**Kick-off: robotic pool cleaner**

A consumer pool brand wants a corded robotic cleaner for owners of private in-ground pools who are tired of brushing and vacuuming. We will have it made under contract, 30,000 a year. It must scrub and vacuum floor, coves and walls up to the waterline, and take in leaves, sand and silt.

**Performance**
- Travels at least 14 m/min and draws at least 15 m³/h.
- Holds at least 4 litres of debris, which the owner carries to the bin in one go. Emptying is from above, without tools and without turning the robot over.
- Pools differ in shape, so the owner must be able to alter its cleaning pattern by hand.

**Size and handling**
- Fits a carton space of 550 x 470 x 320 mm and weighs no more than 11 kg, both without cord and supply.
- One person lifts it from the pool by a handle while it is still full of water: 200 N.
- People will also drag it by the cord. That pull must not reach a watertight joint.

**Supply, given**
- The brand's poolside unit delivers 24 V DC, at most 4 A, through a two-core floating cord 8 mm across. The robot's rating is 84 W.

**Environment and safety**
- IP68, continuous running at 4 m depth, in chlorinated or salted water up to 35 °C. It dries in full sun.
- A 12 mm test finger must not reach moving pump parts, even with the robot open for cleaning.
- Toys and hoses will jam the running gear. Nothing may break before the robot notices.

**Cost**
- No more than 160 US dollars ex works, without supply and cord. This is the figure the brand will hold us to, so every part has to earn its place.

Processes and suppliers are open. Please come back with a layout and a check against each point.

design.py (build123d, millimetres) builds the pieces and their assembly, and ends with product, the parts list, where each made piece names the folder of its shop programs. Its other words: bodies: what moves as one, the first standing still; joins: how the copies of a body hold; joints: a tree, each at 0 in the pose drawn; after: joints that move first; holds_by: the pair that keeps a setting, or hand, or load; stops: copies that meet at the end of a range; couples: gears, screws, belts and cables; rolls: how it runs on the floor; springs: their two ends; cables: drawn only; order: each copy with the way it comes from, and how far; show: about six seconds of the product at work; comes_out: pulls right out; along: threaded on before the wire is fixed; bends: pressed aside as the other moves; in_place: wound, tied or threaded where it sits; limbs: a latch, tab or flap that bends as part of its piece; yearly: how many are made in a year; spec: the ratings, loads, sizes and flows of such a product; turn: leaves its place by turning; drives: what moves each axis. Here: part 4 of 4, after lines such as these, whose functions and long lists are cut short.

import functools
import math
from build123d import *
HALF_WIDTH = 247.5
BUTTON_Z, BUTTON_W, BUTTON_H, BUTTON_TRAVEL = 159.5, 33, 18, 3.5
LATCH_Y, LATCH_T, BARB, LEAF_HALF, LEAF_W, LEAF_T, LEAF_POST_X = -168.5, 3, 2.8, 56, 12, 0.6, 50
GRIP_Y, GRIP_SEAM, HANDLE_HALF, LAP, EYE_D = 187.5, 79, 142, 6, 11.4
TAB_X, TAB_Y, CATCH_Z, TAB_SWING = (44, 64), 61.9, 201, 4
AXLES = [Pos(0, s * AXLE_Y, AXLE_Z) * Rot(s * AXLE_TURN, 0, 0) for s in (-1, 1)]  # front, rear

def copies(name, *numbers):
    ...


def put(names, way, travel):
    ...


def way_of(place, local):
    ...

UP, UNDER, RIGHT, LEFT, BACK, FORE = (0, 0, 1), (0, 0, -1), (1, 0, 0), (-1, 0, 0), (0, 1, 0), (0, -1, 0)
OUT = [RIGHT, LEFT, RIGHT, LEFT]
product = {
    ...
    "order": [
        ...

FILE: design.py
        *(step for n in range(1, 5) for step in ({"put": [f"Inner bush-{n}"], "path": [[12 * OUT[n - 1][0], 0, 0], [0, 0, -70]]}, put(f"@belt wheel {n}", UNDER, 80), put(f"Outer bush-{n}", OUT[n - 1], 15),
                                                 {"put": [f"Stub axle-{n}"], "path": [[-70 * OUT[n - 1][0], 0, 0], [0, 0, -70]]})),
        # The belt is laid slack over the flanges while the idlers are still out
        put("Inner bush-5", RIGHT, 15), put("@drive pulley", RIGHT, 65), put(copies("Idler sleeve", 1, 2), RIGHT, 45), {"put": ["Belt-1"], "in_place": "wound"},
        put(copies("Idler", 1, 2), RIGHT, 45), put("Side float-1", RIGHT, 60),
        put("Side panel-1", RIGHT, 70), put("Side panel-2", LEFT, 70),
        *({"put": copies("Panel screw", *range(4 * k + 1, 4 * k + 5)), "from": way, "travel": 45} for k, way in enumerate((LEFT, RIGHT))),
        *(step for n in range(1, 5) for step in (put(f"@wheel {n}", OUT[n - 1], 45), put(f"Wheel screw-{n}", OUT[n - 1], 45))),
        *(step for n in (1, 2) for step in (put(f"@roller {n}", way_of(AXLES[n - 1], UNDER), 100), put(copies("Roller screw", 2 * n - 1, 2 * n), way_of(AXLES[n - 1], UNDER), 60))),
        # The hood goes on with its button pressed
        put("@bucket", UP, 220), {"put": ["@hood"], "path": [[0, BARB - 0.65, 0.1], [0, 0, 180]]}, put("@handle", BACK, 70), put("Hinge shaft-1", RIGHT, 340),
        *(step for n in (1, 2) for step in (put(f"Hinge washer-{n}", OUT[n - 1], 10), put(f"Hinge screw-{n}", OUT[n - 1], 15))),
    ],
    "show": [
        {"move": {"propeller": 720, "rear flap": 50, "front flap": 50}, "seconds": 0.4},
        {"move": {"drive": 400, "propeller": 2880}, "seconds": 1.6, "steady": True}, {"move": {"drive": 0, "propeller": 4680}, "seconds": 1.4, "steady": True},
        {"move": {"rear flap": 0, "front flap": 0, "handle": 60, "float": 20}, "seconds": 0.6}, {"move": {"handle": 0, "float": 0, "button": BUTTON_TRAVEL}, "seconds": 0.5},
        {"move": {"hood": 90}, "seconds": 0.8}, {"move": {f"door tab {n}": TAB_SWING for n in range(1, 5)}, "seconds": 0.2}, {"move": {"bucket": 120, "right door": 90, "left door": 90}, "seconds": 1},
    ],
    # It is lifted out by the handle, full of water; the gearmotor may stall against a jammed roller
    "spec": {"size": [2 * HALF_WIDTH, None, None], "grams": 9750, "volts": 24, "watts": 84, "ip": 68,
             "loads": [{"on": "Handle grip-1", "newtons": 200, "way": [0, 0.16, 0.99], "at": [0, GRIP_Y, 250]}, {"joint": "drive", "newton_metres": 2.4}]},
}
